**Background**
Salt and feed packers load 25 kg sacks onto pallets by hand or with worn-out machines. They run their lines themselves and pay for every repair and every stopped shift. They need a floor-mounted palletizing robot arm with a sack gripper that takes sacks from a conveyor and stacks them. The control cabinet exists and is not part of this job.

**Goals**
- Carry 180 kg at the tool face, gripper and load together, out to 3,195 mm from the swing axis.
- Move 400 sacks an hour, one at a time, with a quarter turn between conveyor and pallet. Sacks measure up to 600 × 400 × 130 mm, and narrower ones occur.
- Keep the sack level, serve stations all round the base, and turn the sack at least 270° either way.
- Hold both arm and sack when power fails or a stop is pressed.
- Let the plant's own fitters change any motor on site with hand tools, without taking the arm apart.

**Constraints**
- 400 machines a year.
- Works cost below 35,000 dollars, gripper included.
- At most 1,600 kg with gripper and everything that stays on the pedestal.
- The pedestals have a weldable steel top 1,000 mm square. The cable side may overhang.
- Supply: 400 V three-phase, 24 V and air at 6 bar.
- Salt dust and damp, 0 to 55 °C, protection IP65.
- Tool face to ISO 9409-1 with a 125 mm bolt circle, so that other tools can follow.
- The maker has a general machine, sheet-metal and welding shop with assembly. Foundries, forges, moulders, platers and the usual drive, hydraulic and pneumatic suppliers are within reach.

The designer's answer:

**What 180 kg at 3.2 m asks of the joints**

The shoulder stands 350 mm ahead of the swing axis, so the load's lever at full reach is 2.845 m. That makes 180 × 9.81 × 2.845 = 5.0 kN m. Drives, wrist and castings add about as much again by estimate, so the shoulder sees about 10 kN m. The swing drive lifts no weight, but it must start and stop 180 × 3.195² = 1,840 kg m², about 3,200 with the arm.

At 400 sacks an hour a cycle lasts 9 s. A 25 kg sack and a gripper of about 85 kg use 110 of the 180 kg. The rest is reserve for other tools.

**Five axes, and no levelling rods**

Swing, shoulder and elbow place the sack, and one axis turns it. Something must also keep it level. Parallel rods along both arms do that without a motor, but they add pivots that stand in salt dust and need grease. A sixth axis, a forearm roll, does nothing for a level sack. Another small drive at the forearm's end would weigh 27.5 kg and cost 27.5 × 9.81 × 2.565 = 0.69 kN m at the shoulder. I take a driven levelling axis and no roll.

The links are 1,350 and 1,220 mm, and the wrist adds 280 mm. With the lower arm 5° above level and the forearm level, the reach is 350 + 1,350 cos 5° + 1,220 + 280 = 3,195 mm.

**A gas spring for the shoulder**

Ten kN m is too much for a 7 kN m reducer. A larger reducer and motor would cost more in every machine and draw more current. A balancer is the cheaper way.

A coil spring with the force line I want (23.5 kN rising to 31 kN over 223 mm) would have to be compressed by some 700 mm before it starts. The pins are only 577 mm apart with the arm upright. Oil pushed into two 0.95 litre nitrogen accumulators fits.

Bore 60 and rod 36 give 1,810 mm². Filled to 130 bar upright, the pressure rises to about 170 bar with the arm forward. The pull is then 31 kN on a lever of 204 mm, or about 6.2 kN m after seal friction. Leaned fully back, the same cylinder pulls the arm forward with about 4.7 kN m, which the drive can hold.

A bursting disc opens at 270 bar. The barrel's thinnest pressurised wall, at the welding spigot, then sees 27 × 30 / 5.5 = 147 MPa, in S355.

**Five drives from two motor sizes**

Two motor sizes keep both the price and the operator's spares shelf small. Three joints take 36 N m motors and two take 12 N m motors, all with brakes. Bought cycloidal reducers bring the joint's main bearings with them.

- Swing: 4.9 kN m rated gives 4,900 / 3,200 = 1.5 rad/s². A quarter turn takes 2 × √(1.57 / 1.5) = 2.05 s.
- Shoulder: about 10 − 6.2 = 4 kN m against 7.0. The motor gives 36 × 235 = 8.5.
- Elbow: the load asks 180 × 9.81 × 1.5 = 2.65 kN m, and forearm and wrist about 1.2 more, against 4.9. The motor gives 36 × 220 = 7.9.
- Levelling: 180 × 9.81 × 0.28 = 0.5 kN m plus the wrist, against 1.4. The motor gives 12 × 145 = 1.7.
- Tool turn: a load of 16 kg m² at 20 rad/s² asks 0.32 kN m against 0.98. The motor gives 12 × 100 = 1.2.

The swing reducer's bearings also take a tilting moment of about 12 kN m, to be confirmed with the supplier.

**Iron near the base, aluminium far out**

At 400 a year, sand castings suit the cost aim. Patterns are cheap beside metal dies, and cores give the hollows for cables and gear oil that a weldment would need many plates for.

Base, turntable and lower arm are ductile iron. Forearm and wrist housing are A356, because every 10 kg at mid-forearm costs 10 × 9.81 × 1.95 = 190 N m at the shoulder. The lower arm has 17 mm walls and the forearm 14 mm.

The wrist's neck carries the tool-turn torque across its thin side, so it thickens from 47 to 64 mm. That makes it (64 / 47)² = 1.85 times as strong in bending.

Brackets and covers are laser-cut from a few stock thicknesses. Pins and spigots are turned.

**Bolting the arm on from one side**

The lower arm hangs on one side of the turntable. Its M16 × 160 screws pass right through the shoulder reducer from the motor side, so the bore there must stay open until they are tight. A separate motor flange then closes it.

**Turning more than once without tearing cables**

A fixed stop cannot allow ±185°. A sliding stop travels 218 mm in a slot, and the turntable's dog pushes it to either end. Between its two tongues sits a tube that folds at about 110 kN over 57 mm, 6.3 kJ by estimate. At 105° a second a swing would carry ½ × 3,200 × 1.83² = 5.4 kJ, and the motor's rotor about 0.7 kJ more, which nearly uses up the tube. The controller therefore holds the swing to 90, which leaves 6.1 × (90 / 105)² = 4.5 kJ. A quarter turn at full load peaks at 88 and takes no longer. But a drive that pushes on at its peak adds 12 / 0.315 × 0.057 = 2.2 kJ, and 6.7 is more than the tube takes. The cabinet must cut the swing's torque at the stop, or the tube must grow.

The cables rise through the swing reducer and twist over 745 mm between two clamps: 185 / 0.745 = 248° a metre, with cores bought for 360. The motor cables for elbow and wrist go on inside the arms. Air and tool signals run in an outer hose that can be changed without opening them, and cross the last axis in a rotary feed-through.

**Fingers under the sack**

Suction cups leak on dusty, creased sacks, and side clamps squeeze them out of shape. Two jaws with nine 12.7 mm fingers each reach under the sack. Opened by 45°, the tips swing from 78 mm inside the jaw's shaft to about 130 mm outside it, past a side plate that strips the sack off.

A 50 mm cylinder at 6 bar pushes 1,180 N on a 50.8 mm lever, 60 N m. A press plate steadies the sack from above with 750 N. Half of that and half a sack at the fingertips ask 498 N × 0.078 m = 39 N m.

The jaws slide on two rods and are pinched at the sack's width. The gripper's own pieces are stainless 316 or anodised aluminium. The jaw shafts run in lined spherical bearings, which need no grease and follow hangers pulled by up to 3° in welding.

**Assembly and service**

The turntable goes onto the base with its reducer. Shoulder reducer, lower arm, forearm and wrist follow, then motors, balancer, gripper and cables. Fork pockets in the base take a truck's forks.

Each motor has a spigot, four screws and a splined shaft. Its brake leaves with it, so the arm must be propped first. At the shoulder a prop is not enough, since the balancer can lift an empty arm: a lock to the turntable must hold it both ways, wherever a dead motor has left it. Shoulder, elbow and levelling also need their oil drained.

**Check against the brief**

- Payload 180 kg: the drives meet it by the torque sums above. The supplier has yet to confirm the swing's bearings; to be tested on the first arm.
- Reach 3,195 mm: met.
- 400 sacks an hour: to be tested. Two swings take 4.1 of the 9 s, and a jaw stroke 0.28 s.
- Sack size: met for the largest. 440 mm is free between the side plates' tabs and 148 mm between fingers and raised press plate. Narrower sacks are missed, and to be tested once the jaws can follow them: the jaws slide in by only about 20 mm each before a cylinder's bracket meets the other carriage. The carriages must let these brackets pass, as far as the buyer's narrowest sack asks. That width, and the room that hoses and press plate leave, have to be worked out.
- Level sack: met while the forearm points between 30° above and 105° below level, which is as far as the levelling axis follows.
- All-round service and sack turn: met, with ±185° and ±350°.
- Holding on a stop: to be tested. Brakes drop. If the valves' 24 V fails too, springs shut the jaws, and a non-return inlet keeps their air. With a flat balancer, full load at full reach asks about 10 kN m of the shoulder. A 40 N m brake would hold only 40 × 235 = 9.4, so the large motors have 60 N m brakes, 60 × 235 = 14.1 kN m. The pressure shows only on a gauge, which the plant's fitters read every week. At swing and elbow the brake gives 60 × 220 = 13.2, over their reducers' peak of 12, so the supplier must confirm that they bear such stops. Each of these brakes may draw 2 A; whether the cabinet's outputs give that must be checked.
- Motor change: missed at the shoulder, otherwise met in layout. How the lock grips anywhere in the arm's 135° of travel, and how strong it must be, has to be worked out. The time is to be tested.
- Mass: met, 1,093 + 85 + 190 = 1,368 kg by estimate.
- Pedestal: met. The plate is 889 mm across, and of the parts that stand still only the connector box and its plugs overhang.
- Supply: met. The motors run on 400 V, brakes, valves and converter board on 24 V, and the cylinders on 6 bar.
- 55 °C and IP65: to be tested. The large motors' cores through the swing axis may carry 17 A and need 16, those of the small ones 7.2 and 7. How long paint and zinc withstand salt and damp isn't shown; a salt-spray test must tell.
- Tool face: met. It has the 125 mm circle, the centrings of 160 mm outside and 80 mm inside, and the pin midway between two of the standard's six M10. Five more M10 fill the other gaps. Six of the gripper's stainless screws, at 18 kN each, would hold 6 × 18 × 0.15 × 62.5 = 1,010 N m by friction, less than the 15 × 100 = 1,500 of the tool turn's brake; eleven hold 1,860. A ready-made tool's six must be 10.9 screws, which at 38 kN each hold 2,140. The drive's peak of 2,450 is more than either holds: the controller must cap it, or a sum must show that the pin bears the rest.
- Cost: not costed. Suppliers' prices and shop hours must be added up before release and set against the 35,000 dollars. Two motor sizes, sand castings and the balancer serve it.

Known weak spots remain. The crush tube has not been crash-tested. The shoulder and elbow buffers bear only the drives' peak torque, not a full-speed hit. The controller slows both joints toward their limits, so that the brakes stop them first; whether the cabinet can do this safely, hold the swing to its 90° a second and cut its torque at the stop, must be checked. Tests at full speed and load must confirm all three joints. The outer hose bends tightly at the wrist and is a wearing part. Its life is unknown; if a bending test finds it short, the loop must be widened. We have the first forearm and turntable castings X-rayed.

The model below does not show the shoulder lock and the carriages' passage for the brackets yet. We cannot release it until both are in, the supplier has confirmed the brake stops and the swing's bearings, the cabinet's speed limits, torque cut and brake outputs are checked, the cost is added up and found to be within the limit, and the end stops have passed their tests.

design.py (build123d, millimetres) builds the pieces and their assembly, and ends with product, the parts list, where each made piece names the folder of its shop programs. Its other words: bodies: what moves as one, the first standing still; joins: how the copies of a body hold; joints: a tree, each at 0 in the pose drawn; flexible: thin and springy; stops: copies that meet at the end of a range; loops: pins that close a linkage; couples: gears, screws, belts and cables; springs: their two ends; order: each copy with the way it comes from, and how far; show: about six seconds of the product at work; stands: false if it is held, hung or bolted down; mounted: what a wall, door or bench holds; yearly: how many are made in a year; spec: the ratings, loads, sizes and flows of such a product; drives: what moves each axis; tools: tool points with their payload; unit: two parts of one bought reducer or screw; harnesses: wires and cables with their ends, holds and runs, cut to length; tolerances: datums, sizes and fits that matter, by piece. Part 1 of 6:

FILE: design.py
"""Five-axis palletizing robot, 180 kg at 3195 mm, with a clamshell sack gripper."""

import math
from collections import namedtuple
from functools import cache

from build123d import *


# Base and gripper are drawn with z up. Turntable, arms, wrist and balancer are drawn
# from the side: x forward, y up, z along the joint axes toward the lower arm's side.

# The robot works in a fenced cell. Its screws are 10.9, those of the gripper A4-70; they, and both threads
# of the balancer's rod, go in with medium thread lock. Earth screws go dry into bare threads.

# ---------------------------------------------------------------- axes and pose
SHOULDER = (350, 675)
ARM_LENGTH, FOREARM_LENGTH = 1350, 1220
WRIST_OUT, WRIST_DOWN = 280, 250
SWING, LEAN, DROOP, TURN = -2, 27, 34.5, -8
DRAFT = 2
PILOT_PLAY, SEAT_PLAY = 0.04, 0.08  # under size of a pilot; over size of its seat, which outlasts the scatter of milling
LEAD_IN, SEAL_LEAD_IN = 0.5, 1
PITCH = {3: 0.5, 4: 0.7, 5: 0.8, 6: 1, 8: 1.25, 10: 1.5, 12: 1.75, 16: 2, 24: 3}
CLEAR = {3: 3.4, 4: 4.5, 5: 5.5, 6: 6.6, 8: 9, 10: 11, 12: 13.5, 16: 17.5, 24: 26}
STRAP, PLATE, SLAB = 3.04, 4.76, 9.53  # stock thicknesses
CLAMPING_HOLE = 6.6  # holds a casting to the machine's table

# ---------------------------------------------------------------- drives
# A reducer stands on its output face. flange: from, to; crank: radius of the three cranks;
# screws: count, size, radius; groups: radius and angles of the output screws on each of three posts.
Reducer = namedtuple("Reducer", "od body race hub bore length flange crank pinion offset screws thread groups ratio kg")
REDUCER = {
    1: Reducer(470, 410, 376, 336, 112, 112, (24, 54), 122, 22, 168, (20, 12, 222), 16, {145: (-21, -7, 7, 21), 110: (-10, 10)}, 220, 112),
    2: Reducer(396, 316, 284, 250, 0, 130, (25, 55), 72, 24, 0, (24, 12, 184), 16, {105: (-21, -7, 7, 21), 74: (-10, 10)}, 235, 84),
    3: Reducer(326, 280, 252, 222, 0, 120, (30, 55), 64, 22, 0, (18, 12, 152), 12, {98: (-42, -28, -14, 0, 14, 28, 42), 73: (-18, 0, 18)}, 220, 57),
    5: Reducer(238, 190, 172, 152, 0, 78, (18, 40), 44, 14, 0, (12, 8, 107), 12, {61: (-18.5, 0, 18.5), 42: (0,)}, 145, 18),
    6: Reducer(256, 206, 186, 164, 70, 66, (-6, 47), 61, 14, 96, (12, 8, 116), 8, {70: (-45, -15, 15, 45)}, 100, 20),
}
Motor = namedtuple("Motor", "square length flange pilot circle screw shaft shaft_length rotor stack cord seal kg")
LARGE_MOTOR = Motor(192, 330, 15, 180, 215, 12, 32, 45, 100, 150, 3, 47, 27)  # IEC 60072 flange FF215
SMALL_MOTOR = Motor(108, 255, 10, 95, 115, 8, 19, 29, 56, 120, 2.5, 35, 9.5)  # IEC 60072 flange FF115
MOTOR = {1: LARGE_MOTOR, 2: LARGE_MOTOR, 3: LARGE_MOTOR, 5: SMALL_MOTOR, 6: SMALL_MOTOR}
SPIGOT, PINION_WEB = 5, 4
MOTOR_SEAL_WIDTH = 7  # a lip seal DIN 3760, 35 x 47 or 22 x 35, keeps the gear oil out of each motor and its brake
CORD = 2.5  # O-rings that shut the oil in, under each case flange and, where oil reaches it, on the output face
OUTPUT_RINGS = {1: 115, 2: 232, 5: 140, 6: 73}
DOVETAIL = (2.3, 3.7)  # mouth and root of the groove that keeps the O-ring of axis 2 in its upright face
PILOTED, PILOT, PILOT_LENGTH, PILOT_SHANK, PILOT_SEAT = (2, 3), 60, 22, 25, 22  # spigots of the lower arm centre these carriers before dowel and O-ring meet
DOWELLED, DOWEL, DOWEL_ANGLE = (2, 3, 5), 10, 60  # one dowel clocks each of these carriers
COAXIAL, SPLINE_PLAY = (2, 3, 5), 0.2  # these input gears run in a bearing of their reducer and float on the motor's spline
DRAIN_1, DRAIN_RING, DRAIN_6 = (0, 155), 12, 15.5  # the old oil leaves through the carrier of axis 1 and the case of axis 6

# ---------------------------------------------------------------- base
FOOT, FOOT_CORNER, FOOT_TOP, FOOT_PAD, GATE_PAD = 415, 300, 30, 6, 30
FOOT_PAD_OUTLINE = ((425, -135, 12), (496, -72, 30), (496, 72, 30), (425, 135, 12))
ANCHORS = ((378, 282), (282, 378))
BASE_SEAT, BASE_TOP, BASE_CEILING = 240, 245, 212
BASE_CONE = ((0, 20), (358, 20), (300, 90, 80), (212, 205, 40), (204, 234, 8), (184, 237))
BASE_ROOM = ((0, -40), (322, -40), (328, FOOT_TOP), (286, 82, 80), (192, 204, 20), (176, BASE_CEILING - 2))
HOOD_FOOT = ((168, 85, 20), (392, 85, 30), (392, 226, 30), (168, 418, 16))
HOOD_TOP = ((178, 122, 20), (376, 122, 30), (376, 224, 30), (178, 368, 16))
HOOD_HEIGHT, BASE_WALL = 240, 16
FORK_POCKET = ((204, 138, 16), (358, 138, 16), (358, 216, 16), (204, 216, 16))
BOX_HALF, BOX_TOP, BOX_FRONT = 188, 328, -346
PANEL_CENTRE, PANEL_SLOPE, PANEL_STOCK, PANEL_OPENING = (0, -456, 180), 68, 3, (-159, 159, -124, 128)
TUBE_OD, TUBE_BORE, TUBE_SEAT, TUBE_LENGTH, TUBE_PRESS = 80, 69.85, 24, 250, 0.05  # cable guide through axis 1
TUBE_RING, TUBE_RING_LEVEL, TUBE_RING_GROOVE = 77, 15, 2.7  # for an O-ring 77 x 2
BOOT_SKIRT, BOOT_NECK, BOOT_WALL = 24, 30, 3  # roofs the guide tube
DRAIN_LEVEL, DRAIN_FACE, DRAIN_BOSS = 224, 218, 18
STOP_SCREWS = tuple((60 * k - 150, -370) for k in range(6))
ABUTMENT, ABUTMENT_TOP, ABUTMENT_DRAFT = ((162, -369, 8), (200, -369, 8), (200, -267, 8), (162, -290, 8)), 300, 1  # backs the trailing stop at each end of its slot
EARTH_STUD = (-332, -332)
BED, BED_CORNER, BED_THICK = 444.5, 335, 31.75  # the plate that the robot stands on; it is welded to the pedestal
LOCATING_PINS, LOCATING_PIN, LOCATING_DEPTH = ((-388, 45), (388, 45)), 20, 24
LOCATING_HEAD, LOCATING_LAND = 19.9, 2.5  # the second pin is flattened, and takes up 0.45 of error in the pitch
FOOT_GASKET, FOOT_GASKET_WINDOW, FOOT_FOAM = (412, 186), (372, 194), 9  # shuts the gap between the foot's pads

# ---------------------------------------------------------------- turntable
RING_FACE, RING_RADIUS, GEAR_ROOM_TOP = 294, 238, 394
DRUM = ((RING_RADIUS, 388, 45), (196, 414, 45), (0, 424))
CHEEK = ((-200, 342, 22), (205, 328, 22), (345, 432, 60), (578, 494, 222), (578, 903, 222), (289, 903, 222), (-60, 700, 500), (-502, 686, 70), (-502, 560, 70))
CHEEK_POCKET = ((-192, 364, 20), (150, 364, 20), (325, 470, 80), (556, 511, 200), (556, 881, 200), (295, 881, 200), (62, 745, 10),
                (62, 810), (-62, 810), (-62, 684, 10), (-478, 664, 48), (-478, 572, 48))  # open on the motor side
BUTTRESS = ((120, 352, 10), (235, 362, 60), (335, 430, 60), (470, 482, 8), (462, 500, 8), (300, 466, 150), (120, 412, 10))  # leads the swing torque into the drum
BUTTRESS_PLAN = ((110, 0), (110, 190), (150, 180), (270, 92, 300), (480, 28), (480, 0))
TUBE_SEAL, TUBE_SEAL_TOP, V_RING = (100, 10), 422, 9  # DIN 3760
CHEEK_WINDOW = ((-325, 570, 14), (-215, 505, 22), (-165, 545, 22), (-205, 598, 22))
LIFTING_EAR = ((205, 830), (226, 965, 27), (290, 945, 27), (330, 860))
EAR_HOLE, EAR_BOSS = (250, 926), 29
CHEEK_PADS = (((68, 675, 5), (76, 620, 6), (90, 620, 6), (98, 675, 5)), ((36, 468, 5), (92, 468, 5), (92, 520, 5), (36, 520, 5)))
CHEEK_NEAR, CHEEK_WEB, CHEEK_FAR = 80, 58, -35
HUB_FACE, HUB_BACK = 95, -40
PIVOT, PIVOT_FACE, PIVOT_BACK = (-432, 608), 180, 126
MOTOR_PAD = ((-110, 438, 10), (-110, 394, 14), (110, 394, 14), (110, 438, 10))
MOTOR_1_FACE, PAD_START, PAD_END = 430, -66, -270
STOP_2_RADIUS, STOP_2_ANGLES = 232, (-9, 154)
HOSE_BOSSES, HOSE_BOSS_FACE = ((-85, 374), (-15, 374)), 290
TAIL_BOSSES, TAIL_FACE, TAIL_GUIDE, TAIL_EYE = ((-401, 521), (-449, 482)), 86, (-535, 505), 84
TAIL_LUG = ((-473, 483, 15), (-453, 458, 15), (-377, 520, 15), (-397, 545, 15))
SHELF_BOSSES = ((-440, 650), (-380, 505), (-200, 672))
POST_2 = (262, 858)
RISER_FOOT, RISER_LEAN, RISER_SCREWS = (0, 715), 22, ((0, 0), (0, -40))

# ---------------------------------------------------------------- lower arm
ARM = ((40, -222, 42), (330, -183, 1500), (1080, -141, 4000), (1503, -157, 148), (1503, 160, 148), (620, 111, 4000), (182, 152, 400),
       (-18, 284, 50), (-94, 188, 50), (52, 84, 190), (72, -90, 280))
ARM_ROOM = ((84, -192, 20), (330, -166, 1500), (1080, -124, 1500), (1272, -130, 12), (1216, -56, 120), (1216, 56, 120), (1272, 128, 12), (620, 94, 4000),
            (182, 135, 180), (100, 176, 14), (66, 122, 20), (124, 56, 80), (124, -56, 80), (88, -120, 60))
ARM_HUB = ((-190, -128, 180), (14, -244, 24), (190, -150, 60), (190, 130, 60), (0, 196, 100), (-190, 132, 170))
ARM_FACE, ARM_INNER, ARM_PARTING, ARM_HUB_TOP, ARM_OUTER, ARM_WALL = 150, 156, 185, 204, 290, 17
ARM_SLOPE = ((1000, 300), (1125, 300), (1290, 243, 700), (1600, 214), (1600, 330), (1000, 330))
ELBOW_EAR = ((120, -62), (246, -37, 34), (246, 37, 34), (120, 62))  # carries the lug that stops the stretched elbow
ELBOW_RECESS, ELBOW_SEAT = 228, 186
STOP_3_RADIUS, STOP_3_ANGLE, STOP_3_LUGS, STOP_LUG_END = 205, -22, (-6, 167), 106
STOP_LUG = ((0, STOP_LUG_END), (26, STOP_LUG_END, 3), (27.7, ARM_INNER - 0.5, 7), (36, ARM_INNER), (36, ARM_INNER + 2), (0, ARM_INNER + 2))
LUG, LUG_ANGLE, KEEPER_SEAT = (-12, 208), -41, 286
BALANCER_PLANE, FORK_GAP = 220, 48
FORK_ROOM = ((-130, 150), (30, 150, 25), (150, 230), (20, 330), (-130, 280))
ARM_BOSSES = tuple((x, y) for x in (455, 605) for y in (-93, 57))
ARM_CLAMPS = ((200, -20), (1085, -8))
ARM_PORTS = ((430, -20), (880, -10))  # core holes, through which the harness passes
PORT, PORT_COVER, PORT_CIRCLE, PORT_GLAND, PORT_SPLIT, PORT_SEAL = 80, 120, 102, 40, 0.6, 51
ARM_EARTH = (990, -45)
ARM_TILT, ARM_CLAMPING = 28, ((-135, -80), (-55, -150), (1517, -56))  # the arm fits the shop's largest mill only on a slant
CLAMP_PITCH, CLAMP_HEIGHT, GUIDE_HEIGHT, HOSE = 108, 50, 64, 68

# ---------------------------------------------------------------- forearm
# x, lower edge, upper edge, motor side, near side
FOREARM = ((20, -160, 164, -56, 82), (140, -150, 166, -68, 89), (260, -137, 160, -71, 90), (380, -123, 152, -71, 90),
           (500, -110, 146, -71, 90), (620, -100, 143, -71, 89), (740, -93, 143, -71, 87), (860, -89, 144, -71, 83),
           (980, -90, 144, -70, 75), (1100, -104, 138, -66, 60), (1220, -112, 116, -54, 36))
CROWN = ((1, 0), (0.98, 0.8), (0.8, 1.12), (0, 1.04), (-0.8, 1.12), (-0.98, 0.8), (-1, 0))
FOREARM_WALL, FOREARM_BULKHEADS = 14, (170, 148)
ELBOW_HUB, TIP_HUB = 176, 126
FOREARM_FACE, TIP_FACE, FOREARM_BACK, FOREARM_FLOOR = 95, 45, -75, -43
FLOOR_BOSS, FLOOR_BOSS_HEIGHT = 18, 3  # keeps the gear oil from the threads of motor 3
FOREARM_PORTS = ((360, 14), (860, 26))
POST_3, POST_5 = (-100, -112), (1050, 70)
CROSS_CLAMP = (425, 160)
FOREARM_CLAMPS = ((580, 40), (1030, 50))
INTERFACE_BOSSES = ((313, -50), (313, 46))
CLAMPING_LUG, LUG_THICK = (48, -190), 30  # holds the forearm to the machine's table
EARTH_BOSSES = ((262, 0), (254, 24), (496, 26), (518, 18))
FOREARM_PAD = ((150, -15, 8), (225, -30, 40), (322, -76, 24), (352, 62, 30), (300, 96, 30), (150, 70, 8))

# ---------------------------------------------------------------- wrist
WRIST_FACE, WRIST_INNER, WRIST_DISC, WRIST_OUTER, WRIST_RADIUS = 85, 82, 116, 132, 124
WRIST_ARM = ((-108, -78, 40), (30, -178, 200), (284, -183, 18), (284, -113, 18), (158, -113, 80), (0, 18, 24), (-50, -24, 40), (-100, -18, 24))
WRIST_WEB = ((100, -176, 10), (270, -180, 10), (270, -116, 10), (122, -111, 10))
WEB_POCKET, WEB_FILLET, POCKET_FILLET = (70, 200, -160, -127), 20, 6
WRIST_NECK, NECK_ANGLE, NECK_RAMP = 68, -45, (80, 135)  # the neck thickens inward, over reducer 5, to carry the torque of axis 6 into the hub
WRIST_SEAT, WRIST_CEILING, WRIST_DECK, WRIST_DRUM = -185, -136, -110, 128
MOTOR_6_ANGLE = 110
LINER_OD, LINER_BORE, LINER_COLLAR, COLLAR, LINER_LENGTH = 68, 60, 82, 6, 138
LINER_SEAL, LINER_SLOT = (85, 10), (8, 6)  # DIN 3760; the slot turns the rotor of the feed-through
FEED_THROUGH, FEED_THROUGH_EARS = 74, 50
WRIST_BOSSES, WRIST_BOSS_FACE = ((188, -146), (228, -146)), 143
FLANGE_OD, FLANGE_CIRCLE, FLANGE_THICK, FLANGE_PIN = 160, 125, 18, 10  # ISO 9409-1-125, with five M10 more than its six
CENTRING, CENTRING_DEPTH = 80, 8  # the flange's inside centring, H7

# ---------------------------------------------------------------- counterbalancer
PIN, PIN_SEAT, PIN_PLAY, PIN_PRESS = 40, 44, 0.03, 0.05
ROLLER_OD, ROLLER_WIDTH, ROLLER_PRESS, THRUST_WASHER = 68, 38, 0.04, 2  # sealed roller bearing NNF 5008
KEEPER_SCREWS = ((-10, 0), (10, 0), (38, 0), (60, 0))
LUG_BORE, LUG_SLEEVE_FLOOR, SHIM = 50, 14, 1.9  # the shim is picked at assembly, 0.3 to 3.4 thick, to bring the rod's eye into the balancer's plane
REAR_EYE = ((-60, -63, 54), (28, -58, 90), (90, -39, 4), (90, 39, 4), (28, 58, 90), (-60, 63, 54))
EYE_HALF, EYE_NECK = 38.5, 80
BARREL_OD, BARREL_WALL, BARREL_BORE, BARREL_LENGTH = 73.025, 7.01, 60, 305  # bore and rod to ISO 3320
REGISTER, BARREL_SPIGOT, RUN_OUT, RUN_OUT_LENGTH, WELD_BEVEL = 6, 71, 61, 24, 4  # centre manifold and rear eye for welding
MANIFOLD = ((-22, -124, 10), (22, -124, 10), (22, -56, 14), (48, -26, 20), (48, 26, 20), (22, 56, 14),
            (22, 124, 10), (-22, 124, 10), (-22, 56, 14), (-48, 26, 20), (-48, -26, 20), (-22, -56, 14))
MANIFOLD_LENGTH, OIL_WAY, ACCUMULATOR_OFFSET, GAUGE_PORT, FILL_PORT = 45, 23, 104, 76, -70
GLAND_OD, GLAND_FLANGE, GLAND_SPIGOT, GLAND_CIRCLE = 92, 20, 15, 77
ROD, ROD_THREAD, ROD_PITCH, ROD_LENGTH, PISTON_LENGTH = 36, 24, 2, 357, 46
ROD_FLATS = (32, ROD_LENGTH - 30, ROD_LENGTH - 12)  # across, from, to: for a spanner, with the bellows pushed back
ROD_EYE = ((-68, -23, 4), (-52, -23, 12), (-25, -44, 36), (44, -44, 42), (44, 44, 42), (-25, 44, 36), (-52, 23, 12), (-68, 23, 4))
ROD_EYE_NECK, ROD_EYE_WIDTH = 68, 37
BONDED_SEAL, BELLOWS_WALL, BELLOWS_COLLAR, CLIP_WIDTH = 1.5, 2.5, 11, 9
SEAL_GROOVE, GUIDE_GROOVE, GUIDE_STRIP, GUIDE_PLAY, SEAL_GAP = 4, 9.7, 1.5, 0.08, 0.2  # for a cord of 3 and guide tape 9.5 wide; no metal slides on metal
# Grooves: root, start and width. Those of the U-rings follow ISO 5597, that of the wiper ISO 6195 A
PISTON_SEAL, ROD_SEAL, WIPER, GLAND_SEAL = (50, -25, 8), (44, 1.5, 6.3), (44, 12.5, 5), (55.4, -8, SEAL_GROOVE)
PISTON_GUIDES = tuple((BARREL_BORE - 2 * GUIDE_STRIP, z, GUIDE_GROOVE) for z in (-13, -42))
ROD_GUIDE = (ROD + 2 * GUIDE_STRIP, -12, GUIDE_GROOVE)

# ---------------------------------------------------------------- stops, boxes and brackets
# The buffers of axes 2 and 3 bear the drives' peak torque, 75 and 59 kN; from speed, the controller's limits and the brakes stop these axes.
# The trailing stop of axis 1 takes a swing at full speed and load: its tube folds up under 110 kN over 57 mm. A stop that was hit at speed is renewed.
STOP_PIN, STOP_SEAT, STOP_HEIGHT, STOP_BOSS, BUFFER = 36, 74, 36, 64, 46
STOP_RADIUS, STOP_PLAY, STOP_PLATE, STOP_NECK, STOP_SLOT = 315, 0.8, 15.88, 30, 336
CRUSH_TUBE, CRUSH_WALL, CRUSH_LENGTH, CRUSH_LEVEL = 44.45, 3.175, 82, -56
TONGUE, TONGUE_THICK, STOP_PAD, STOP_PAD_THICK = (-24, 42, -83), 12.7, (-24, 25, -81, -31), 3
STOP_CAP, STOP_CAP_THICK, STOP_CAP_SCREWS = (-12, 12, -24, 34), 7.94, ((0, -8), (0, 8))
DOG = ((125, -19), (329, -19, 18), (329, 35, 27), (288, 35, 27), (275, 22, 12), (239, 22, 2), (238, 4), (238, 0), (125, 0))
DOG_HALF = ((329, 20, 8), (270, 20, 30), (244, 112, 150), (158, 190, 10), (134, 160, 4), (208, 97, 180))  # its foot spans six case screws
DOG_PLAN = tuple((x, -y, r) for x, y, r in reversed(DOG_HALF)) + DOG_HALF
DOG_NECK = ((232, -48), (250, -48, 6), (270, -20, 30), (329, -20, 8), (329, 20, 8), (270, 20, 30), (250, 48, 6), (232, 48))
MOTOR_FLANGE_OD, MOTOR_FLANGE_THICK, MOTOR_FLANGE_SPIGOT = 374, 24, 10
PANEL, FOAM, FOAM_FITTED, PANEL_SPACER = (-187, 187, -160, 157), 4.5, 3, 10
GASKET, GASKET_FITTED = 2, 1.7
BLANKS = ((-66, 122), (-66, 72), (150, 122), (150, 72), (98, 22))
CAPS, CAP_FLANGE = ((150, 22), (26, -104)), (40, 4, 15)
SMALL_BLANKS = ((-68, -49), (98, -104))  # the lower one lets the shut base breathe
MOTOR_INLET, DATA_INLET, BUS_INLETS, TOOL_INLET, AIR_INLET = (-126, 86), (43, 104), ((-8, 72), (-8, 22)), (-72, 5), (-23, -100)
POST_LENGTH, POST_HEX = 110, 19.05
SHELF_X, SHELF_LEVEL, SHELF_TOP, SHELF_END = (-506, -184), 478, 686, -205
RDC = (180, 136, 40)  # resolver converter box
RDC_CENTRE, RDC_FLOOR, RDC_PITCH = (-278, 565), 10, 24
BOARD, BOARD_THICK, BOARD_SPACER, BOARD_SCREWS = (-76, 76, -49, 24), 1.6, 6, ((-71, -43), (71, -43), (71, 3), (24, 3), (-24, 3), (-71, 3))
JUNCTION, JUNCTION_CENTRE = (150, 104, 80), (-278, -153)
TAIL_CLAMP, TAIL_CLAMP_YAW = (-445, -130), 48
SIDE_CLAMP, WRIST_CLAMP, WRIST_CLAMP_TILT = (-134, 480), (262, -89), 8

# ---------------------------------------------------------------- zeroing
# At each joint a cartridge goes through one link, and a notch on the other passes under its pin. A probe on the
# cartridge's head presses the pin out, and the axis is zeroed where the pin lies deepest.
NOTCH, NOTCH_GAP, SHORT_REACH, LONG_REACH, GAUGE_BOSS = 8, 2, 54, 98, 26
GAUGE_RADIUS = {1: 270, 2: 224, 3: STOP_3_RADIUS, 5: 146, 6: 150}
CARTRIDGE_ANGLE = {1: 121, 2: -86.5, 3: STOP_3_LUGS[0], 5: -83, 6: 50}
NOTCH_ANGLE = {1: -90, 2: -53, 3: 37, 5: -70, 6: 90}

# ---------------------------------------------------------------- gripper
ADAPTER, ADAPTER_THICK, ADAPTER_RECESS = (296, 410), 19.05, 4
BEAM, BEAM_WALL, BEAM_HALF, BEAM_Y, SPACER_THICK, FRAME_BOLT_X = 38.1, 3.175, 266, 185, 22.225, 120
SLEEVE, SLEEVE_WALL = 12.7, 1.5875  # keeps a frame screw from crushing the beam
GUIDE_ROD, GUIDE_LEVEL = 25.4, -118
JAW_X, JAW_Z, JAW_OPENING = 185, -238, 45
CLAMP_BLOCK = ((-25, -32), (65, -32), (65, -12, 4), (44, 22, 6), (-25, 22, 6))
CLAMP_BLOCK_WIDTH, PINCH_Y, SLIT = 64, 28, 2
CARRIAGE, CARRIAGE_THICK = (130, 510), 6.35
HANGER = ((-65, 92, 3), (-65, -12, 12), (-34, -44, 12), (34, -44, 12), (65, -12, 12), (65, 92, 3))
# The jaws rock in spherical plain bearings GE 25 to ISO 12240-1, which follow a hanger that the weld has pulled by up to 3 degrees.
# Two rings locate the bearing on the lever's side; the other floats 3 each way in its cup
SHAFT, JOURNAL, BEARING_OD, BEARING_WIDTH, BALL, BALL_WIDTH = 28.575, 25, 42, 16, 35.5, 20
FLOAT, END_PLAY, HANGER_BORE, CUP_LIP = 3, 0.3, 36, 33
CUP_OD, CUP_HEIGHT, CUP_CIRCLE, CUP_NOSE, CUP_LENGTH, RING_LENGTH = 72, 15, 60, 50, 25, 8
CUP_DEPTH = BEARING_WIDTH + 2 * FLOAT + END_PLAY
KEY, KEY_HEIGHT, KEY_DEPTH, ARM_KEY, LEVER_KEY = 8, 7, 4, 16, 28  # DIN 6885 A
JAW_ARM = ((0, 46, 29), (-46, 0, 29), (58, -88, 30), (70, -186, 4), (102, -186, 3), (102, -140, 60), (92, -62, 50))
ARM_THICK, BAR_X, BAR_Z, BAR = 19.05, 102, -167, (25.4, 31.75, 720)
FINGER, FINGERS, FINGER_PITCH, FINGER_X, FINGER_DROP, FINGER_REACH, FINGER_BEND, FINGER_TIP = 12.7, 9, 85, 112, 115, 190, 30, 2
FINGER_PROUD, DIMPLE = 4, 3  # a set screw seats in the dimple and clocks the finger
LEVER_RADIUS, CYLINDER_Y, CYLINDER_PIVOT, CLEVIS_PIN, CLEVIS = 55, 115, -60, 10, 34
LEVER_BUSH, LEVER_BUSH_LENGTH = 12, 15  # ISO 3547; the rod's pin rocks in it
BRIDGE_WIDTH, BRIDGE_HALF, BRIDGE_FLOOR = 130, 78, -140
VALVES = (84, 110, 45)
PRESS_PLATE, PRESS_LEVEL, PRESS_STROKE = (330, 400, 20), -343, 100
SIDE_PLATE_X, SIDE_PLATE_Z, SIDE_STRAP, SIDE_SCREWS = 63, (-228, -112, 64), 36, ((47, 53), (47, 1))

# ---------------------------------------------------------------- cables and their bundles
SIGNAL_CABLE, SMALL_POWER, LARGE_POWER, AIR_HOSE = 6.8, 10, 13, 8
TRUNK_BUNDLE, TRUNK_CONDUIT, ARM_BUNDLE, FOREARM_BUNDLE, WRIST_BUNDLE = 31, 43, 28, 21, 16
TRUNK_CLAMP, POST_CLAMP = 95, 30
# The trunk twists along axis 1, from a clamp just over the base's floor to one that leans into the conduit's arch
TRUNK_FOOT, RISER_REACH, RISER_WIDTH, CONDUIT_TILT = 70, 95, 32, 40
AXIS_CLAMP, AXIS_CLAMP_STUD = CHEEK_WEB - PLATE, 15
TRUNK_BRACKET, TRUNK_BRACKET_SCREWS, BRACKET_END = (40, 48), ((27, -12), (27, 12)), 14  # length and width of its foot


# ================================================================ modelling helpers
Drilling = namedtuple("Drilling", "at way d depth kind pitch")
HERE, CENTRE = Location(), ((0, 0),)
UPRIGHT = Rot(-90, 0, 0)  # turns z to the y of a piece that is drawn from the side
ALONG_X, FLIP = Rot(0, 90, 0), Rot(180, 0, 0)
CUT = Mode.SUBTRACT
SINK = {CLEAR[6]: 13.6, 24: 36}  # the countersink of each hole that has one


def polar(radius, angle, centre=(0, 0)):
    return centre[0] + radius * math.cos(math.radians(angle)), centre[1] + radius * math.sin(math.radians(angle))


def circle_of(count, radius, start=0, centre=(0, 0)):
    return [polar(radius, start + 360 * k / count, centre) for k in range(count)]


def seat_for(pilot):
    return pilot + SEAT_PLAY


def four(x, y):
    return [(x, y), (-x, y), (-x, -y), (x, -y)]


def octagon(far, near):
    return sorted(four(far, near) + four(near, far), key=lambda p: math.atan2(p[1], p[0]))


def oblong(x0, x1, y0, y1, radius=0):
    return (x0, y0, radius), (x1, y0, radius), (x1, y1, radius), (x0, y1, radius)


def outline(corners):
    """A flat face through corners (x, y) or (x, y, radius)."""
    if sum(a[0] * b[1] - a[1] * b[0] for a, b in zip(corners, [*corners[1:], corners[0]])) < 0:
        corners = corners[::-1]
    points, ends, edges = [Vector(c[0], c[1]) for c in corners], [], []
    for k, (corner, point) in enumerate(zip(corners, points)):
        start = end = point
        if len(corner) > 2 and corner[2]:
            back, on = (points[k - 1] - point).normalized(), (points[(k + 1) % len(points)] - point).normalized()
            half, radius = math.radians(back.get_angle(on)) / 2, corner[2]
            start, end = (point + way * (radius / math.tan(half)) for way in (back, on))
            edges.append(Edge.make_three_point_arc(start, point + (back + on).normalized() * (radius / math.sin(half) - radius), end))
        ends.append((start, end))
    edges += [Edge.make_line(ends[k - 1][1], start) for k, (start, _) in enumerate(ends) if (ends[k - 1][1] - start).length > 1e-6]
    face = Face(Wire(edges))
    return face if face.normal_at().Z > 0 else -face


def half_section(profile):
    """The face of corners (radius, z), ready to revolve about z."""
    return Plane.XZ * outline(profile)


def turned(profile, frame=HERE, mode=Mode.ADD):
    revolve(frame * half_section(profile), Axis.Z.located(frame), mode=mode)


def groove(d, root, start, width):
    turned(oblong(d / 2, root / 2, start, start + width), mode=CUT)


def seal_lead_in(d, face, into, frame=HERE):
    """A chamfer of 30 degrees at the mouth of a bore."""
    turned(((0, face), (d / 2 + SEAL_LEAD_IN, face), (d / 2 - SEAL_LEAD_IN, face + into * 2 * SEAL_LEAD_IN * math.sqrt(3))), frame, CUT)


def prism(corners, z0, z1, frame=HERE, mode=Mode.ADD):
    extrude(frame * Pos(0, 0, z0) * outline(corners), z1 - z0, dir=Plane(frame).z_dir, mode=mode)


def block(x0, x1, y0, y1, z0, z1, mode=Mode.ADD):
    with Locations((x0, y0, z0)):
        Box(x1 - x0, y1 - y0, z1 - z0, align=Align.MIN, mode=mode)


def rounds(d, z0, z1, points=CENTRE, frame=HERE, mode=Mode.ADD):
    with Locations(*[frame * Pos(x, y, (z0 + z1) / 2) for x, y in points]):
        Cylinder(d / 2, abs(z1 - z0), mode=mode)


def bosses(d, root, top, points=CENTRE, frame=HERE, draft=DRAFT, mode=Mode.ADD):
    """Cast bosses, d across at their free end."""
    height = abs(top - root)
    with Locations(*[frame * Pos(x, y, (root + top) / 2) * (HERE if top > root else FLIP) for x, y in points]):
        Cone(d / 2 + height * math.tan(math.radians(draft)), d / 2, height, mode=mode)


def hexagon(across, z0, z1, frame=HERE, mode=Mode.ADD):
    prism(circle_of(6, across / math.sqrt(3)), z0, z1, frame, mode)


@cache
def slab(corners, root, top, edge=0, draft=DRAFT):
    """A cast slab that narrows from root to top, where its edge is rounded."""
    with BuildPart() as body:
        extrude(outline(corners), abs(top - root), taper=draft)
        if edge:
            fillet(body.faces().sort_by(Axis.Z)[-1].edges(), edge)
    return Pos(0, 0, root) * (body.part if top > root else body.part.mirror(Plane.XY))


def holes(points, z0, z1, d, kind="drill", frame=HERE, pitch=0):
    """Holes from z0 to z1. kind: drill, sunk, ream, tap, or flat for a counterbore or spot face."""
    way = Plane(frame).z_dir * math.copysign(1, z1 - z0)
    pitch = (pitch or PITCH[d]) if kind == "tap" else 0
    return [Drilling((frame * Pos(x, y, z0)).position, way, d, abs(z1 - z0), kind, pitch) for x, y in points]


def pilot_of(hole):
    """Diameter and depth of the drill that opens a hole."""
    if hole.kind == "tap":
        return round(hole.d - hole.pitch + 0.001, 1), hole.depth + 2.5 * hole.pitch
    if hole.kind == "ream":
        return (hole.d - 0.2 if hole.d <= 13 else math.ceil(hole.d * 2 - 1.15) / 2), hole.depth
    return hole.d, hole.depth


def drill(table):
    """Cuts a table of holes, with the points that the drills leave."""
    for flat in (True, False):
        tools = []
        for hole in (h for h in table if (h.kind == "flat") == flat):
            d, depth = pilot_of(hole)
            mouth = [(SINK[d] / 2, -3), (SINK[d] / 2, 0), (d / 2, (SINK[d] - d) / 2)] if hole.kind == "sunk" else [(hole.d / 2, -3)]
            profile = [(0, -3), *mouth, (hole.d / 2, hole.depth)]
            profile += [(d / 2, hole.depth), (d / 2, depth)] if hole.kind == "tap" else [(d / 2, depth)] * (d < hole.d)
            profile += [(0, depth if flat else depth + 0.3 * d)]
            tools.append(Plane(hole.at, z_dir=hole.way) * Solid.revolve(half_section(profile), 360, Axis.Z))
        if tools:
            add(tools, mode=CUT)


def case_points(axis, centre=(0, 0)):
    count, _, radius = REDUCER[axis].screws
    return circle_of(count, radius, 180 / count, centre)


def output_points(axis, centre=(0, 0)):
    return [polar(radius, post + angle, centre) for post in (0, 120, 240) for radius, angles in REDUCER[axis].groups.items() for angle in angles]


def dowel_point(axis, centre=(0, 0)):
    return polar(max(REDUCER[axis].groups), DOWEL_ANGLE, centre)


def motor_points(motor, centre=(0, 0), turn=0):
    return circle_of(4, motor.circle / 2, 45 + turn, centre)


def cartridge_point(axis, centre=(0, 0)):
    return polar(GAUGE_RADIUS[axis], CARTRIDGE_ANGLE[axis], centre)


def notch_point(axis, centre=(0, 0)):
    return polar(GAUGE_RADIUS[axis], NOTCH_ANGLE[axis], centre)


def clamp_points(*centres):
    return [(x, y + side * CLAMP_PITCH / 2) for x, y in centres for side in (-1, 1)]


def port_points(*centres):
    return [point for centre in centres for point in circle_of(4, PORT_CIRCLE / 2, 45, centre)]


# ================================================================ base
PANEL_FRAME = Pos(*PANEL_CENTRE) * Rot(PANEL_SLOPE, 0, 0)
TRUNK_BRACKET_FRAME = Pos(AXIS_CLAMP, 0, BASE_CEILING - 2) * FLIP
PANEL_SCREWS = [(x, y) for x in (-170, -38, 170) for y in (-135, 146)] + [(-170, 20), (170, -20)]
ANCHOR_POINTS = [point for anchor in ANCHORS for point in four(*anchor)]
BASE_CLAMPING = [(-388, 0), (388, 0), (0, 388)]
BASE_HOLES = {
    "clamping": holes(BASE_CLAMPING, FOOT_TOP, 0, CLAMPING_HOLE),
    "anchor": holes(ANCHOR_POINTS, FOOT_TOP, -4, CLEAR[24]),
    "anchor seat": holes(ANCHOR_POINTS, FOOT_TOP, FOOT_TOP - 2, 48, "flat"),
    "pin": holes(LOCATING_PINS, FOOT_TOP, 4, LOCATING_PIN, "ream"),
    "output": holes(output_points(1), BASE_SEAT, BASE_CEILING - 4, CLEAR[16]),
    "output seat": holes(output_points(1), BASE_CEILING - 2, BASE_CEILING, 27, "flat"),
    "panel": holes(PANEL_SCREWS, 0, -12, 6, "tap", PANEL_FRAME),
    "stop": holes(STOP_SCREWS, BOX_TOP, BOX_TOP - 21, 12, "tap"),
    "earth": holes([EARTH_STUD], FOOT_TOP, FOOT_TOP - 16, 8, "tap"),
    "harness": holes([(0, -300)], 176, 190, 8, "tap"),
    "trunk bracket": holes(TRUNK_BRACKET_SCREWS, 0, -14, 8, "tap", TRUNK_BRACKET_FRAME),
    "oil": holes([(0, -DRAIN_LEVEL)], DRAIN_FACE, DRAIN_FACE - 14, 16, "tap", UPRIGHT, 1.5),
    "oil way": holes([(0, -DRAIN_LEVEL)], DRAIN_FACE, DRAIN_1[1] - 5, 10, frame=UPRIGHT) + holes([DRAIN_1], BASE_SEAT, DRAIN_LEVEL, 8),
}


def box_plan(z, inset=0):
    """The connector box as cast, at height z; its rear face slopes."""
    slope = math.radians(PANEL_SLOPE)
    rear = PANEL_CENTRE[1] + (z - PANEL_CENTRE[2]) / math.tan(slope) - PANEL_STOCK / math.sin(slope)
    lean = (z - FOOT_TOP) * math.tan(math.radians(1.2))
    return Pos(0, 0, z) * outline(oblong(-BOX_HALF + lean + inset, BOX_HALF - lean - inset, rear + inset, BOX_FRONT + 7 - lean - inset, 6))


@cache
def base_skin(stock=0):
    with BuildPart() as hood:
        loft([Pos(0, 0, FOOT_TOP) * outline(HOOD_FOOT), Pos(0, 0, HOOD_HEIGHT) * outline(HOOD_TOP)])
        fillet(hood.faces().sort_by(Axis.Z)[-1].edges(), 12)
        mirror(about=Plane.YZ)
        mirror(about=Plane.XZ)
    with BuildPart() as base:
        add(slab(tuple((x, y, 60) for x, y in octagon(FOOT, FOOT_CORNER)), FOOT_TOP, FOOT_PAD))
        block(-GATE_PAD, GATE_PAD, FOOT - 2, FOOT, FOOT_PAD, FOOT_TOP)  # where the gate is milled off
        with PolarLocations(0, 4, 45):
            add(slab(FOOT_PAD_OUTLINE, FOOT_PAD, -stock))
        turned(BASE_CONE + ((183, BASE_TOP + stock), (0, BASE_TOP + stock)))
        add(hood.part)
        loft([box_plan(FOOT_TOP), box_plan(BOX_TOP + stock)])
        for side in (-1, 1):
            add(slab(tuple((side * x, y, r) for x, y, r in ABUTMENT), FOOT_TOP, ABUTMENT_TOP, draft=ABUTMENT_DRAFT))
        add(slab(oblong(-130, 130, -380, -150, 20), FOOT_TOP, 200, 16))  # cable duct
        add(slab(oblong(-DRAIN_BOSS - 1, DRAIN_BOSS + 1, 180, DRAIN_FACE + 4, 3), 190, DRAIN_LEVEL + 14))
    return base.part


@cache
def base_rooms(stock=0):
    """The hollow of the base, open below and behind, and the two fork pockets."""
    (inner, floor, _), _, _, _ = FORK_POCKET
    with BuildPart() as room:
        turned(BASE_ROOM + ((TUBE_BORE / 2 + 2, BASE_CEILING - 2), (TUBE_BORE / 2 + 2, BASE_TOP + 4), (TUBE_BORE / 2 - 2, BASE_TOP + 40), (0, BASE_TOP + 40)))
        for x, y in four(1, 1):
            prism([(x * u, y * v, 12) for u, v in ((190, 118), (368, 118), (368, 214), (190, 360))], -20, floor)
        for side in (-1, 1):
            prism(oblong(*sorted((side * (inner - BASE_WALL), side * 450)), floor - BASE_WALL, 300, 30), -450, 450, Rot(90, 0, 0), CUT)
        prism(oblong(-108, 108, 46, 176, 16), 180, 400, Rot(90, 0, 0))
        loft([box_plan(FOOT_TOP + 14, 14), box_plan(BOX_TOP - 32, 14)])
        for side in (-1, 1):
            block(*sorted((side * 160, side * 180)), -540, -362, 20, 330, CUT)  # ledges for the panel's screws
        prism(oblong(*PANEL_OPENING, 14), -30, PANEL_STOCK + 2, PANEL_FRAME)
    with BuildPart() as pocket:
        prism(FORK_POCKET, -430, 430, Rot(90, 0, 0))
    return room.part, pocket.part, pocket.part.mirror(Plane.YZ)


def make_base():
    with BuildPart() as base:
        add(base_skin())
        add(base_rooms(), mode=CUT)
        rounds(seat_for(REDUCER[1].hub), BASE_SEAT, BASE_TOP, mode=CUT)
        rounds(TUBE_OD - TUBE_PRESS, BASE_SEAT - TUBE_SEAT, BASE_SEAT, mode=CUT)
        seal_lead_in(TUBE_OD, BASE_SEAT, -1)
        prism(oblong(-200, 200, -180, 180), 0, PANEL_STOCK + 1, PANEL_FRAME, CUT)
        block(-DRAIN_BOSS - 2, DRAIN_BOSS + 2, DRAIN_FACE, DRAIN_FACE + 9, DRAIN_LEVEL - 14, BASE_TOP, CUT)
        drill(sum(BASE_HOLES.values(), []))
    return base.part


# ================================================================ turntable
MOTOR_1 = (0, REDUCER[1].offset)
STOPS_2 = [polar(STOP_2_RADIUS, angle, SHOULDER) for angle in STOP_2_ANGLES]
GAUGE_1_SEAT, GAUGE_2_SEAT = BOX_TOP + STOP_PLATE + NOTCH + NOTCH_GAP + SHORT_REACH, ARM_HUB_TOP + 2
NOTCH_2, NOTCH_2_SEAT = notch_point(2, SHOULDER), GAUGE_2_SEAT - SHORT_REACH - NOTCH_GAP - NOTCH
OIL_FILLER, FILLER_FACE, OIL_VENT, VENT_FACE, SPOT = (-174, 378), 200, (0, 380), PAD_END + 20, 2
RISER_FRAME = Pos(*RISER_FOOT) * Rot(0, 0, RISER_LEAN)
RIM_DRAINS = [(-270, -10), (-330, -10)]

TURNTABLE_HOLES = {
    "clamping": holes(RIM_DRAINS, 696, 660, CLAMPING_HOLE, frame=UPRIGHT)
    + [h for p, y in zip(RIM_DRAINS, (388, 431)) for h in holes([p], y, y + 40, CLAMPING_HOLE, frame=UPRIGHT)],
    "case 1": holes(case_points(1), RING_FACE, RING_FACE + 24, 12, "tap", UPRIGHT),
    "motor": holes(motor_points(LARGE_MOTOR, MOTOR_1), MOTOR_1_FACE, MOTOR_1_FACE - 23, 12, "tap", UPRIGHT),
    "case 2": holes(case_points(2, SHOULDER), HUB_FACE, HUB_FACE - 24, 12, "tap"),
    "motor flange": holes(circle_of(8, 174, 22.5, SHOULDER), HUB_BACK, HUB_BACK + 19, 10, "tap"),
    "buffer": holes(STOPS_2, HUB_FACE, HUB_FACE - STOP_SEAT, STOP_PIN, "flat"),
    "gauge seat": holes([cartridge_point(1)], GAUGE_1_SEAT + 3, GAUGE_1_SEAT, 20, "flat", UPRIGHT),
    "gauge": holes([cartridge_point(1)], GAUGE_1_SEAT, GAUGE_1_SEAT - 12, 8, "tap", UPRIGHT),
    "gauge way": holes([cartridge_point(1)], GAUGE_1_SEAT, 364, 6.6, frame=UPRIGHT),
    "notch": holes([NOTCH_2], NOTCH_2_SEAT, NOTCH_2_SEAT - 12, 8, "tap"),
    "pivot": holes([PIVOT], PIVOT_BACK, PIVOT_FACE - PIN_SEAT + 1, CLEAR[10]),
    "ear": holes([EAR_HOLE], EAR_BOSS, -22, 22),
    "hose": holes(HOSE_BOSSES, HOSE_BOSS_FACE, HOSE_BOSS_FACE - 18, 8, "tap"),
    "tail": holes(TAIL_BOSSES, TAIL_FACE, TAIL_FACE - 18, 8, "tap"),
    "shelf": holes(SHELF_BOSSES, HUB_BACK, HUB_BACK + 18, 8, "tap"),
    "post": holes([POST_2], HUB_BACK, HUB_BACK + 20, 12, "tap"),
    "harness": holes(RISER_SCREWS, CHEEK_WEB, CHEEK_WEB + 13, 8, "tap", RISER_FRAME),
    "oil seat": holes([OIL_VENT], VENT_FACE, VENT_FACE + SPOT, 24, "flat") + holes([OIL_FILLER], FILLER_FACE, FILLER_FACE - SPOT, 24, "flat"),
    "oil": holes([OIL_VENT], VENT_FACE + SPOT, VENT_FACE + 16, 16, "tap", pitch=1.5) + holes([OIL_FILLER], FILLER_FACE - SPOT, FILLER_FACE - 16, 16, "tap", pitch=1.5),
    "oil way": holes([OIL_VENT], VENT_FACE + SPOT, -190, 10) + holes([OIL_FILLER], FILLER_FACE - SPOT, 80, 10),
}


@cache
def buttress():
    with BuildPart() as rib:
        add(slab(BUTTRESS, 0, -BUTTRESS_PLAN[1][1], draft=1))
        prism(BUTTRESS_PLAN, RING_FACE, SHOULDER[1], UPRIGHT, Mode.INTERSECT)
    return rib.part


def turntable_hubs(stock):
    """What stands in the pocket of the cheek: drum, motor pad, buttress, the sleeve of axis 2 and bosses."""
    turned(((0, RING_FACE - stock), (RING_RADIUS, RING_FACE - stock)) + DRUM, UPRIGHT * Rot(0, 0, 180))
    add(slab(MOTOR_PAD, 0, PAD_END, draft=1))
    add(buttress())
    bosses(376, CHEEK_WEB + 2, HUB_BACK - stock, [SHOULDER], draft=1)
    rounds(32, CHEEK_WEB + 2, HUB_BACK - stock, SHELF_BOSSES + (POST_2,))
    rounds(STOP_BOSS - 6, CHEEK_WEB + 2, HUB_FACE - STOP_SEAT - 8, STOPS_2)


@cache
def turntable_skin(stock=0):
    with BuildPart() as table:
        add(slab(CHEEK, 0, CHEEK_NEAR, 18))
        add(slab(CHEEK, 0, CHEEK_FAR, 8))
        add(slab(LIFTING_EAR, 0, 25, 8))
        add(slab(LIFTING_EAR, 0, -20, 8))
        turntable_hubs(stock)
        bosses(404, CHEEK_NEAR - 2, HUB_FACE + stock, [SHOULDER], draft=5)
        bosses(STOP_BOSS, 0, HUB_FACE + stock, STOPS_2)
        bosses(GAUGE_BOSS, 0, NOTCH_2_SEAT + stock, [NOTCH_2])
        x, back = cartridge_point(1)
        add(slab(oblong(x - 16, x + 16, 366, GAUGE_1_SEAT + 4, 5), -130, -back - 15, draft=1))
        bosses(38, 0, EAR_BOSS, [EAR_HOLE])
        for pad, high in zip(CHEEK_PADS, (14, 3)):
            add(slab(pad, CHEEK_NEAR - 2, CHEEK_NEAR + high, draft=5))
        turned(((0, 60), (66, 60), (56, 120, 200), (54, PIVOT_FACE + stock), (0, PIVOT_FACE + stock)), Pos(*PIVOT))
        bosses(32, 150, HOSE_BOSS_FACE + stock, HOSE_BOSSES)
        add(slab(TAIL_LUG, 0, TAIL_FACE, draft=1))
        bosses(34, 100, FILLER_FACE, [OIL_FILLER])
        bosses(34, -150, VENT_FACE, [OIL_VENT])
    return table.part


@cache
def turntable_rooms(stock=0):
    """Gear room of axis 1 with the flutes of the ring, bore of axis 2, and the pocket with its window."""
    seat = seat_for(REDUCER[1].body) / 2
    with BuildPart() as gears:
        turned(((0, RING_FACE - 20), (seat - stock, RING_FACE - 20), (seat - stock, RING_FACE + 16), (seat + 3, RING_FACE + 16), (seat + 3, 356), (198, 366),
                (198, GEAR_ROOM_TOP, 5), (TUBE_SEAL[0] / 2 - stock, GEAR_ROOM_TOP), (TUBE_SEAL[0] / 2 - stock, 450), (0, 450)), UPRIGHT)
        for flute in PolarLocations(RING_RADIUS + 5, REDUCER[1].screws[0]).locations:
            turned(((0, RING_FACE - 20), (20, RING_FACE - 20), (20, RING_FACE + 34, 12), (0, RING_FACE + 34)), UPRIGHT * flute)
    with BuildPart() as bore:
        rounds(seat_for(REDUCER[2].body) - 2 * stock, HUB_BACK - 10, HUB_FACE + 10, [SHOULDER])
        rounds(REDUCER[2].body + 6, HUB_BACK + 12, HUB_FACE - 18, [SHOULDER])
    with BuildPart() as hubs:
        turntable_hubs(stock)
    with BuildPart() as pocket:
        prism(CHEEK_POCKET, CHEEK_FAR - 2, CHEEK_WEB)
        prism(CHEEK_WINDOW, CHEEK_WEB, CHEEK_NEAR + 2)
        turned(((0, CHEEK_WEB), (42, CHEEK_WEB), (32, PIVOT_BACK, 10), (0, PIVOT_BACK)), Pos(*PIVOT))
        add(hubs.part, mode=CUT)
    return gears.part, bore.part, pocket.part


def make_turntable():
    with BuildPart() as table:
        add(turntable_skin())
        for room in turntable_rooms():
            add(room, mode=CUT)
        block(-115, 115, MOTOR_1_FACE, MOTOR_1_FACE + 15, PAD_END - 1, PAD_START, CUT)
        rounds(seat_for(LARGE_MOTOR.pilot), MOTOR_1_FACE - SPIGOT - 1, MOTOR_1_FACE, [MOTOR_1], UPRIGHT, CUT)
        rounds(2 * REDUCER[1].pinion + 6, GEAR_ROOM_TOP - 1, MOTOR_1_FACE, [MOTOR_1], UPRIGHT, CUT)
        seal_lead_in(TUBE_SEAL[0], GEAR_ROOM_TOP, 1, UPRIGHT)
        seal_lead_in(seat_for(REDUCER[2].body), HUB_BACK, 1, Pos(*SHOULDER))
        rounds(PIN, PIVOT_FACE - PIN_SEAT, PIVOT_FACE, [PIVOT], mode=CUT)
        drill(sum(TURNTABLE_HOLES.values(), []))
    return table.part


# ================================================================ lower arm
ELBOW = (ARM_LENGTH, 0)
LUG_FRAME = Pos(*LUG) * Rot(0, 0, LUG_ANGLE)
ARM_PADS = {2: ((0, 0), 122), 3: (ELBOW, 110)}  # ground faces on which the reducers seat
ELBOW_RING = (58, 110)  # ground seat of the elbow's screws
ARM_GAUGES = ((cartridge_point(2), GAUGE_2_SEAT, ARM_INNER), (cartridge_point(3, ELBOW), FOREARM_FACE + NOTCH + NOTCH_GAP + LONG_REACH, STOP_LUG_END))
ARM_HOLES = {
    "clamping": [hole for p in ARM_CLAMPING for hole in holes(CENTRE, -27, 33, CLAMPING_HOLE, frame=Pos(*p, ARM_INNER + 22) * Rot(0, -ARM_TILT, 0))],
    "output 2": holes(output_points(2), ARM_FACE, ARM_FACE + 34, 16, "tap"),
    "output 3": holes(output_points(3, ELBOW), ELBOW_SEAT, ARM_FACE - 1, CLEAR[12]),
    "pilot": holes([(0, 0), ELBOW], ARM_FACE, ARM_FACE + PILOT_SEAT, PILOT_SHANK, "ream"),
    "dowel": holes([dowel_point(2), dowel_point(3, ELBOW)], ARM_FACE, ARM_FACE + 14, DOWEL, "ream"),
    "load": holes(ARM_BOSSES, ARM_OUTER + 12, ARM_OUTER - 4, 12, "tap"),
    "clamp": holes(clamp_points(*ARM_CLAMPS), ARM_OUTER + 5, ARM_OUTER - 9, 8, "tap"),
    "port": holes(port_points(*ARM_PORTS), ARM_FACE, ARM_FACE + 16, 6, "tap"),
    "keeper": holes(KEEPER_SCREWS[2:], KEEPER_SEAT, KEEPER_SEAT - 18, 8, "tap", LUG_FRAME),
    "earth": holes([ARM_EARTH], ARM_FACE, ARM_FACE + 15, 8, "tap"),
    "gauge": [hole for point, seat, _ in ARM_GAUGES for hole in holes([point], seat, seat - 12, 8, "tap")],
    "gauge way": [hole for point, seat, end in ARM_GAUGES for hole in holes([point], end, seat - 15, 9)],
}


@cache
def lower_arm_skin(stock=0, skim=0):
    """The casting is set up from the seat of the elbow's screws, which therefore needs only a skim."""
    with BuildPart() as arm:
        add(slab(ARM, ARM_PARTING, ARM_OUTER, 36))
        prism(ARM_SLOPE, -250, 250, Rot(90, 0, 0), CUT)
        add(slab(ARM, ARM_PARTING, ARM_INNER, 20))
        add(slab(ARM_HUB, ARM_PARTING, ARM_HUB_TOP, 17))
        add(slab(ARM_HUB, ARM_PARTING, ARM_INNER, 8))
        with Locations(Pos(*ELBOW) * Rot(0, 0, STOP_3_LUGS[0])):
            add(slab(ELBOW_EAR, ARM_PARTING, ARM_PARTING + 15, 8))
            add(slab(ELBOW_EAR, ARM_PARTING, ARM_INNER))
        with Locations(LUG_FRAME):
            add(slab(oblong(-42, 94, -42, 42, 40), ARM_PARTING + 30, ARM_OUTER + 8, 6))
            add(slab(oblong(-31, 83, -31, 31, 29), ARM_OUTER + 8, KEEPER_SEAT, draft=8), mode=CUT)
        bosses(ELBOW_RECESS, ARM_OUTER, ELBOW_SEAT - 1, [ELBOW], mode=CUT)
        for centre, radius in ARM_PADS.values():
            turned(((0, ARM_INNER), (0, ARM_FACE - stock), (radius, ARM_FACE - stock), (radius + 1, ARM_INNER)), Pos(*centre))
        inner, outer = ELBOW_RING
        turned(((inner - 0.4, ELBOW_SEAT - 1), (inner, ELBOW_SEAT + skim), (outer, ELBOW_SEAT + skim), (outer + 0.4, ELBOW_SEAT - 1)), Pos(*ELBOW))
        bosses(28, ARM_OUTER - 8, ARM_OUTER + 12, ARM_BOSSES, draft=15)
        bosses(30, ARM_OUTER - 8, ARM_OUTER + 5, clamp_points(*ARM_CLAMPS), draft=15)
        bosses(PORT_COVER + 4, ARM_INNER, ARM_FACE - stock, ARM_PORTS)
        bosses(22, ARM_INNER, ARM_FACE - stock, [ARM_EARTH])
        for point, seat, _ in ARM_GAUGES:
            bosses(GAUGE_BOSS, ARM_PARTING, seat + stock, [point])
        for point in [(STOP_2_RADIUS, 0)] + [polar(STOP_3_RADIUS, angle, ELBOW) for angle in STOP_3_LUGS]:
            turned(STOP_LUG, Pos(*point))
    return arm.part


@cache
def lower_arm_rooms(stock=0):
    """The hollow of the beam with its two ports, and the fork for the balancer's eye."""
    with BuildPart() as hollow:
        prism(ARM_ROOM, ARM_INNER + ARM_WALL, ARM_OUTER - ARM_WALL)
        fillet(hollow.edges().filter_by(Plane.XY), 10)
        prism(ARM_SLOPE, -250, 250, Pos(0, 0, -ARM_WALL) * Rot(90, 0, 0), CUT)
        rounds(PORT, ARM_FACE - 6, ARM_PARTING, ARM_PORTS)
    with BuildPart() as fork:
        prism(FORK_ROOM, BALANCER_PLANE - FORK_GAP / 2, BALANCER_PLANE + FORK_GAP / 2)
        rounds(LUG_BORE - 2 * stock, ARM_INNER - 2, KEEPER_SEAT + 2, [LUG])
    return hollow.part, fork.part


def make_lower_arm():
    with BuildPart() as arm:
        add(lower_arm_skin())
        add(lower_arm_rooms(), mode=CUT)
        drill(sum(ARM_HOLES.values(), []))
    return arm.part
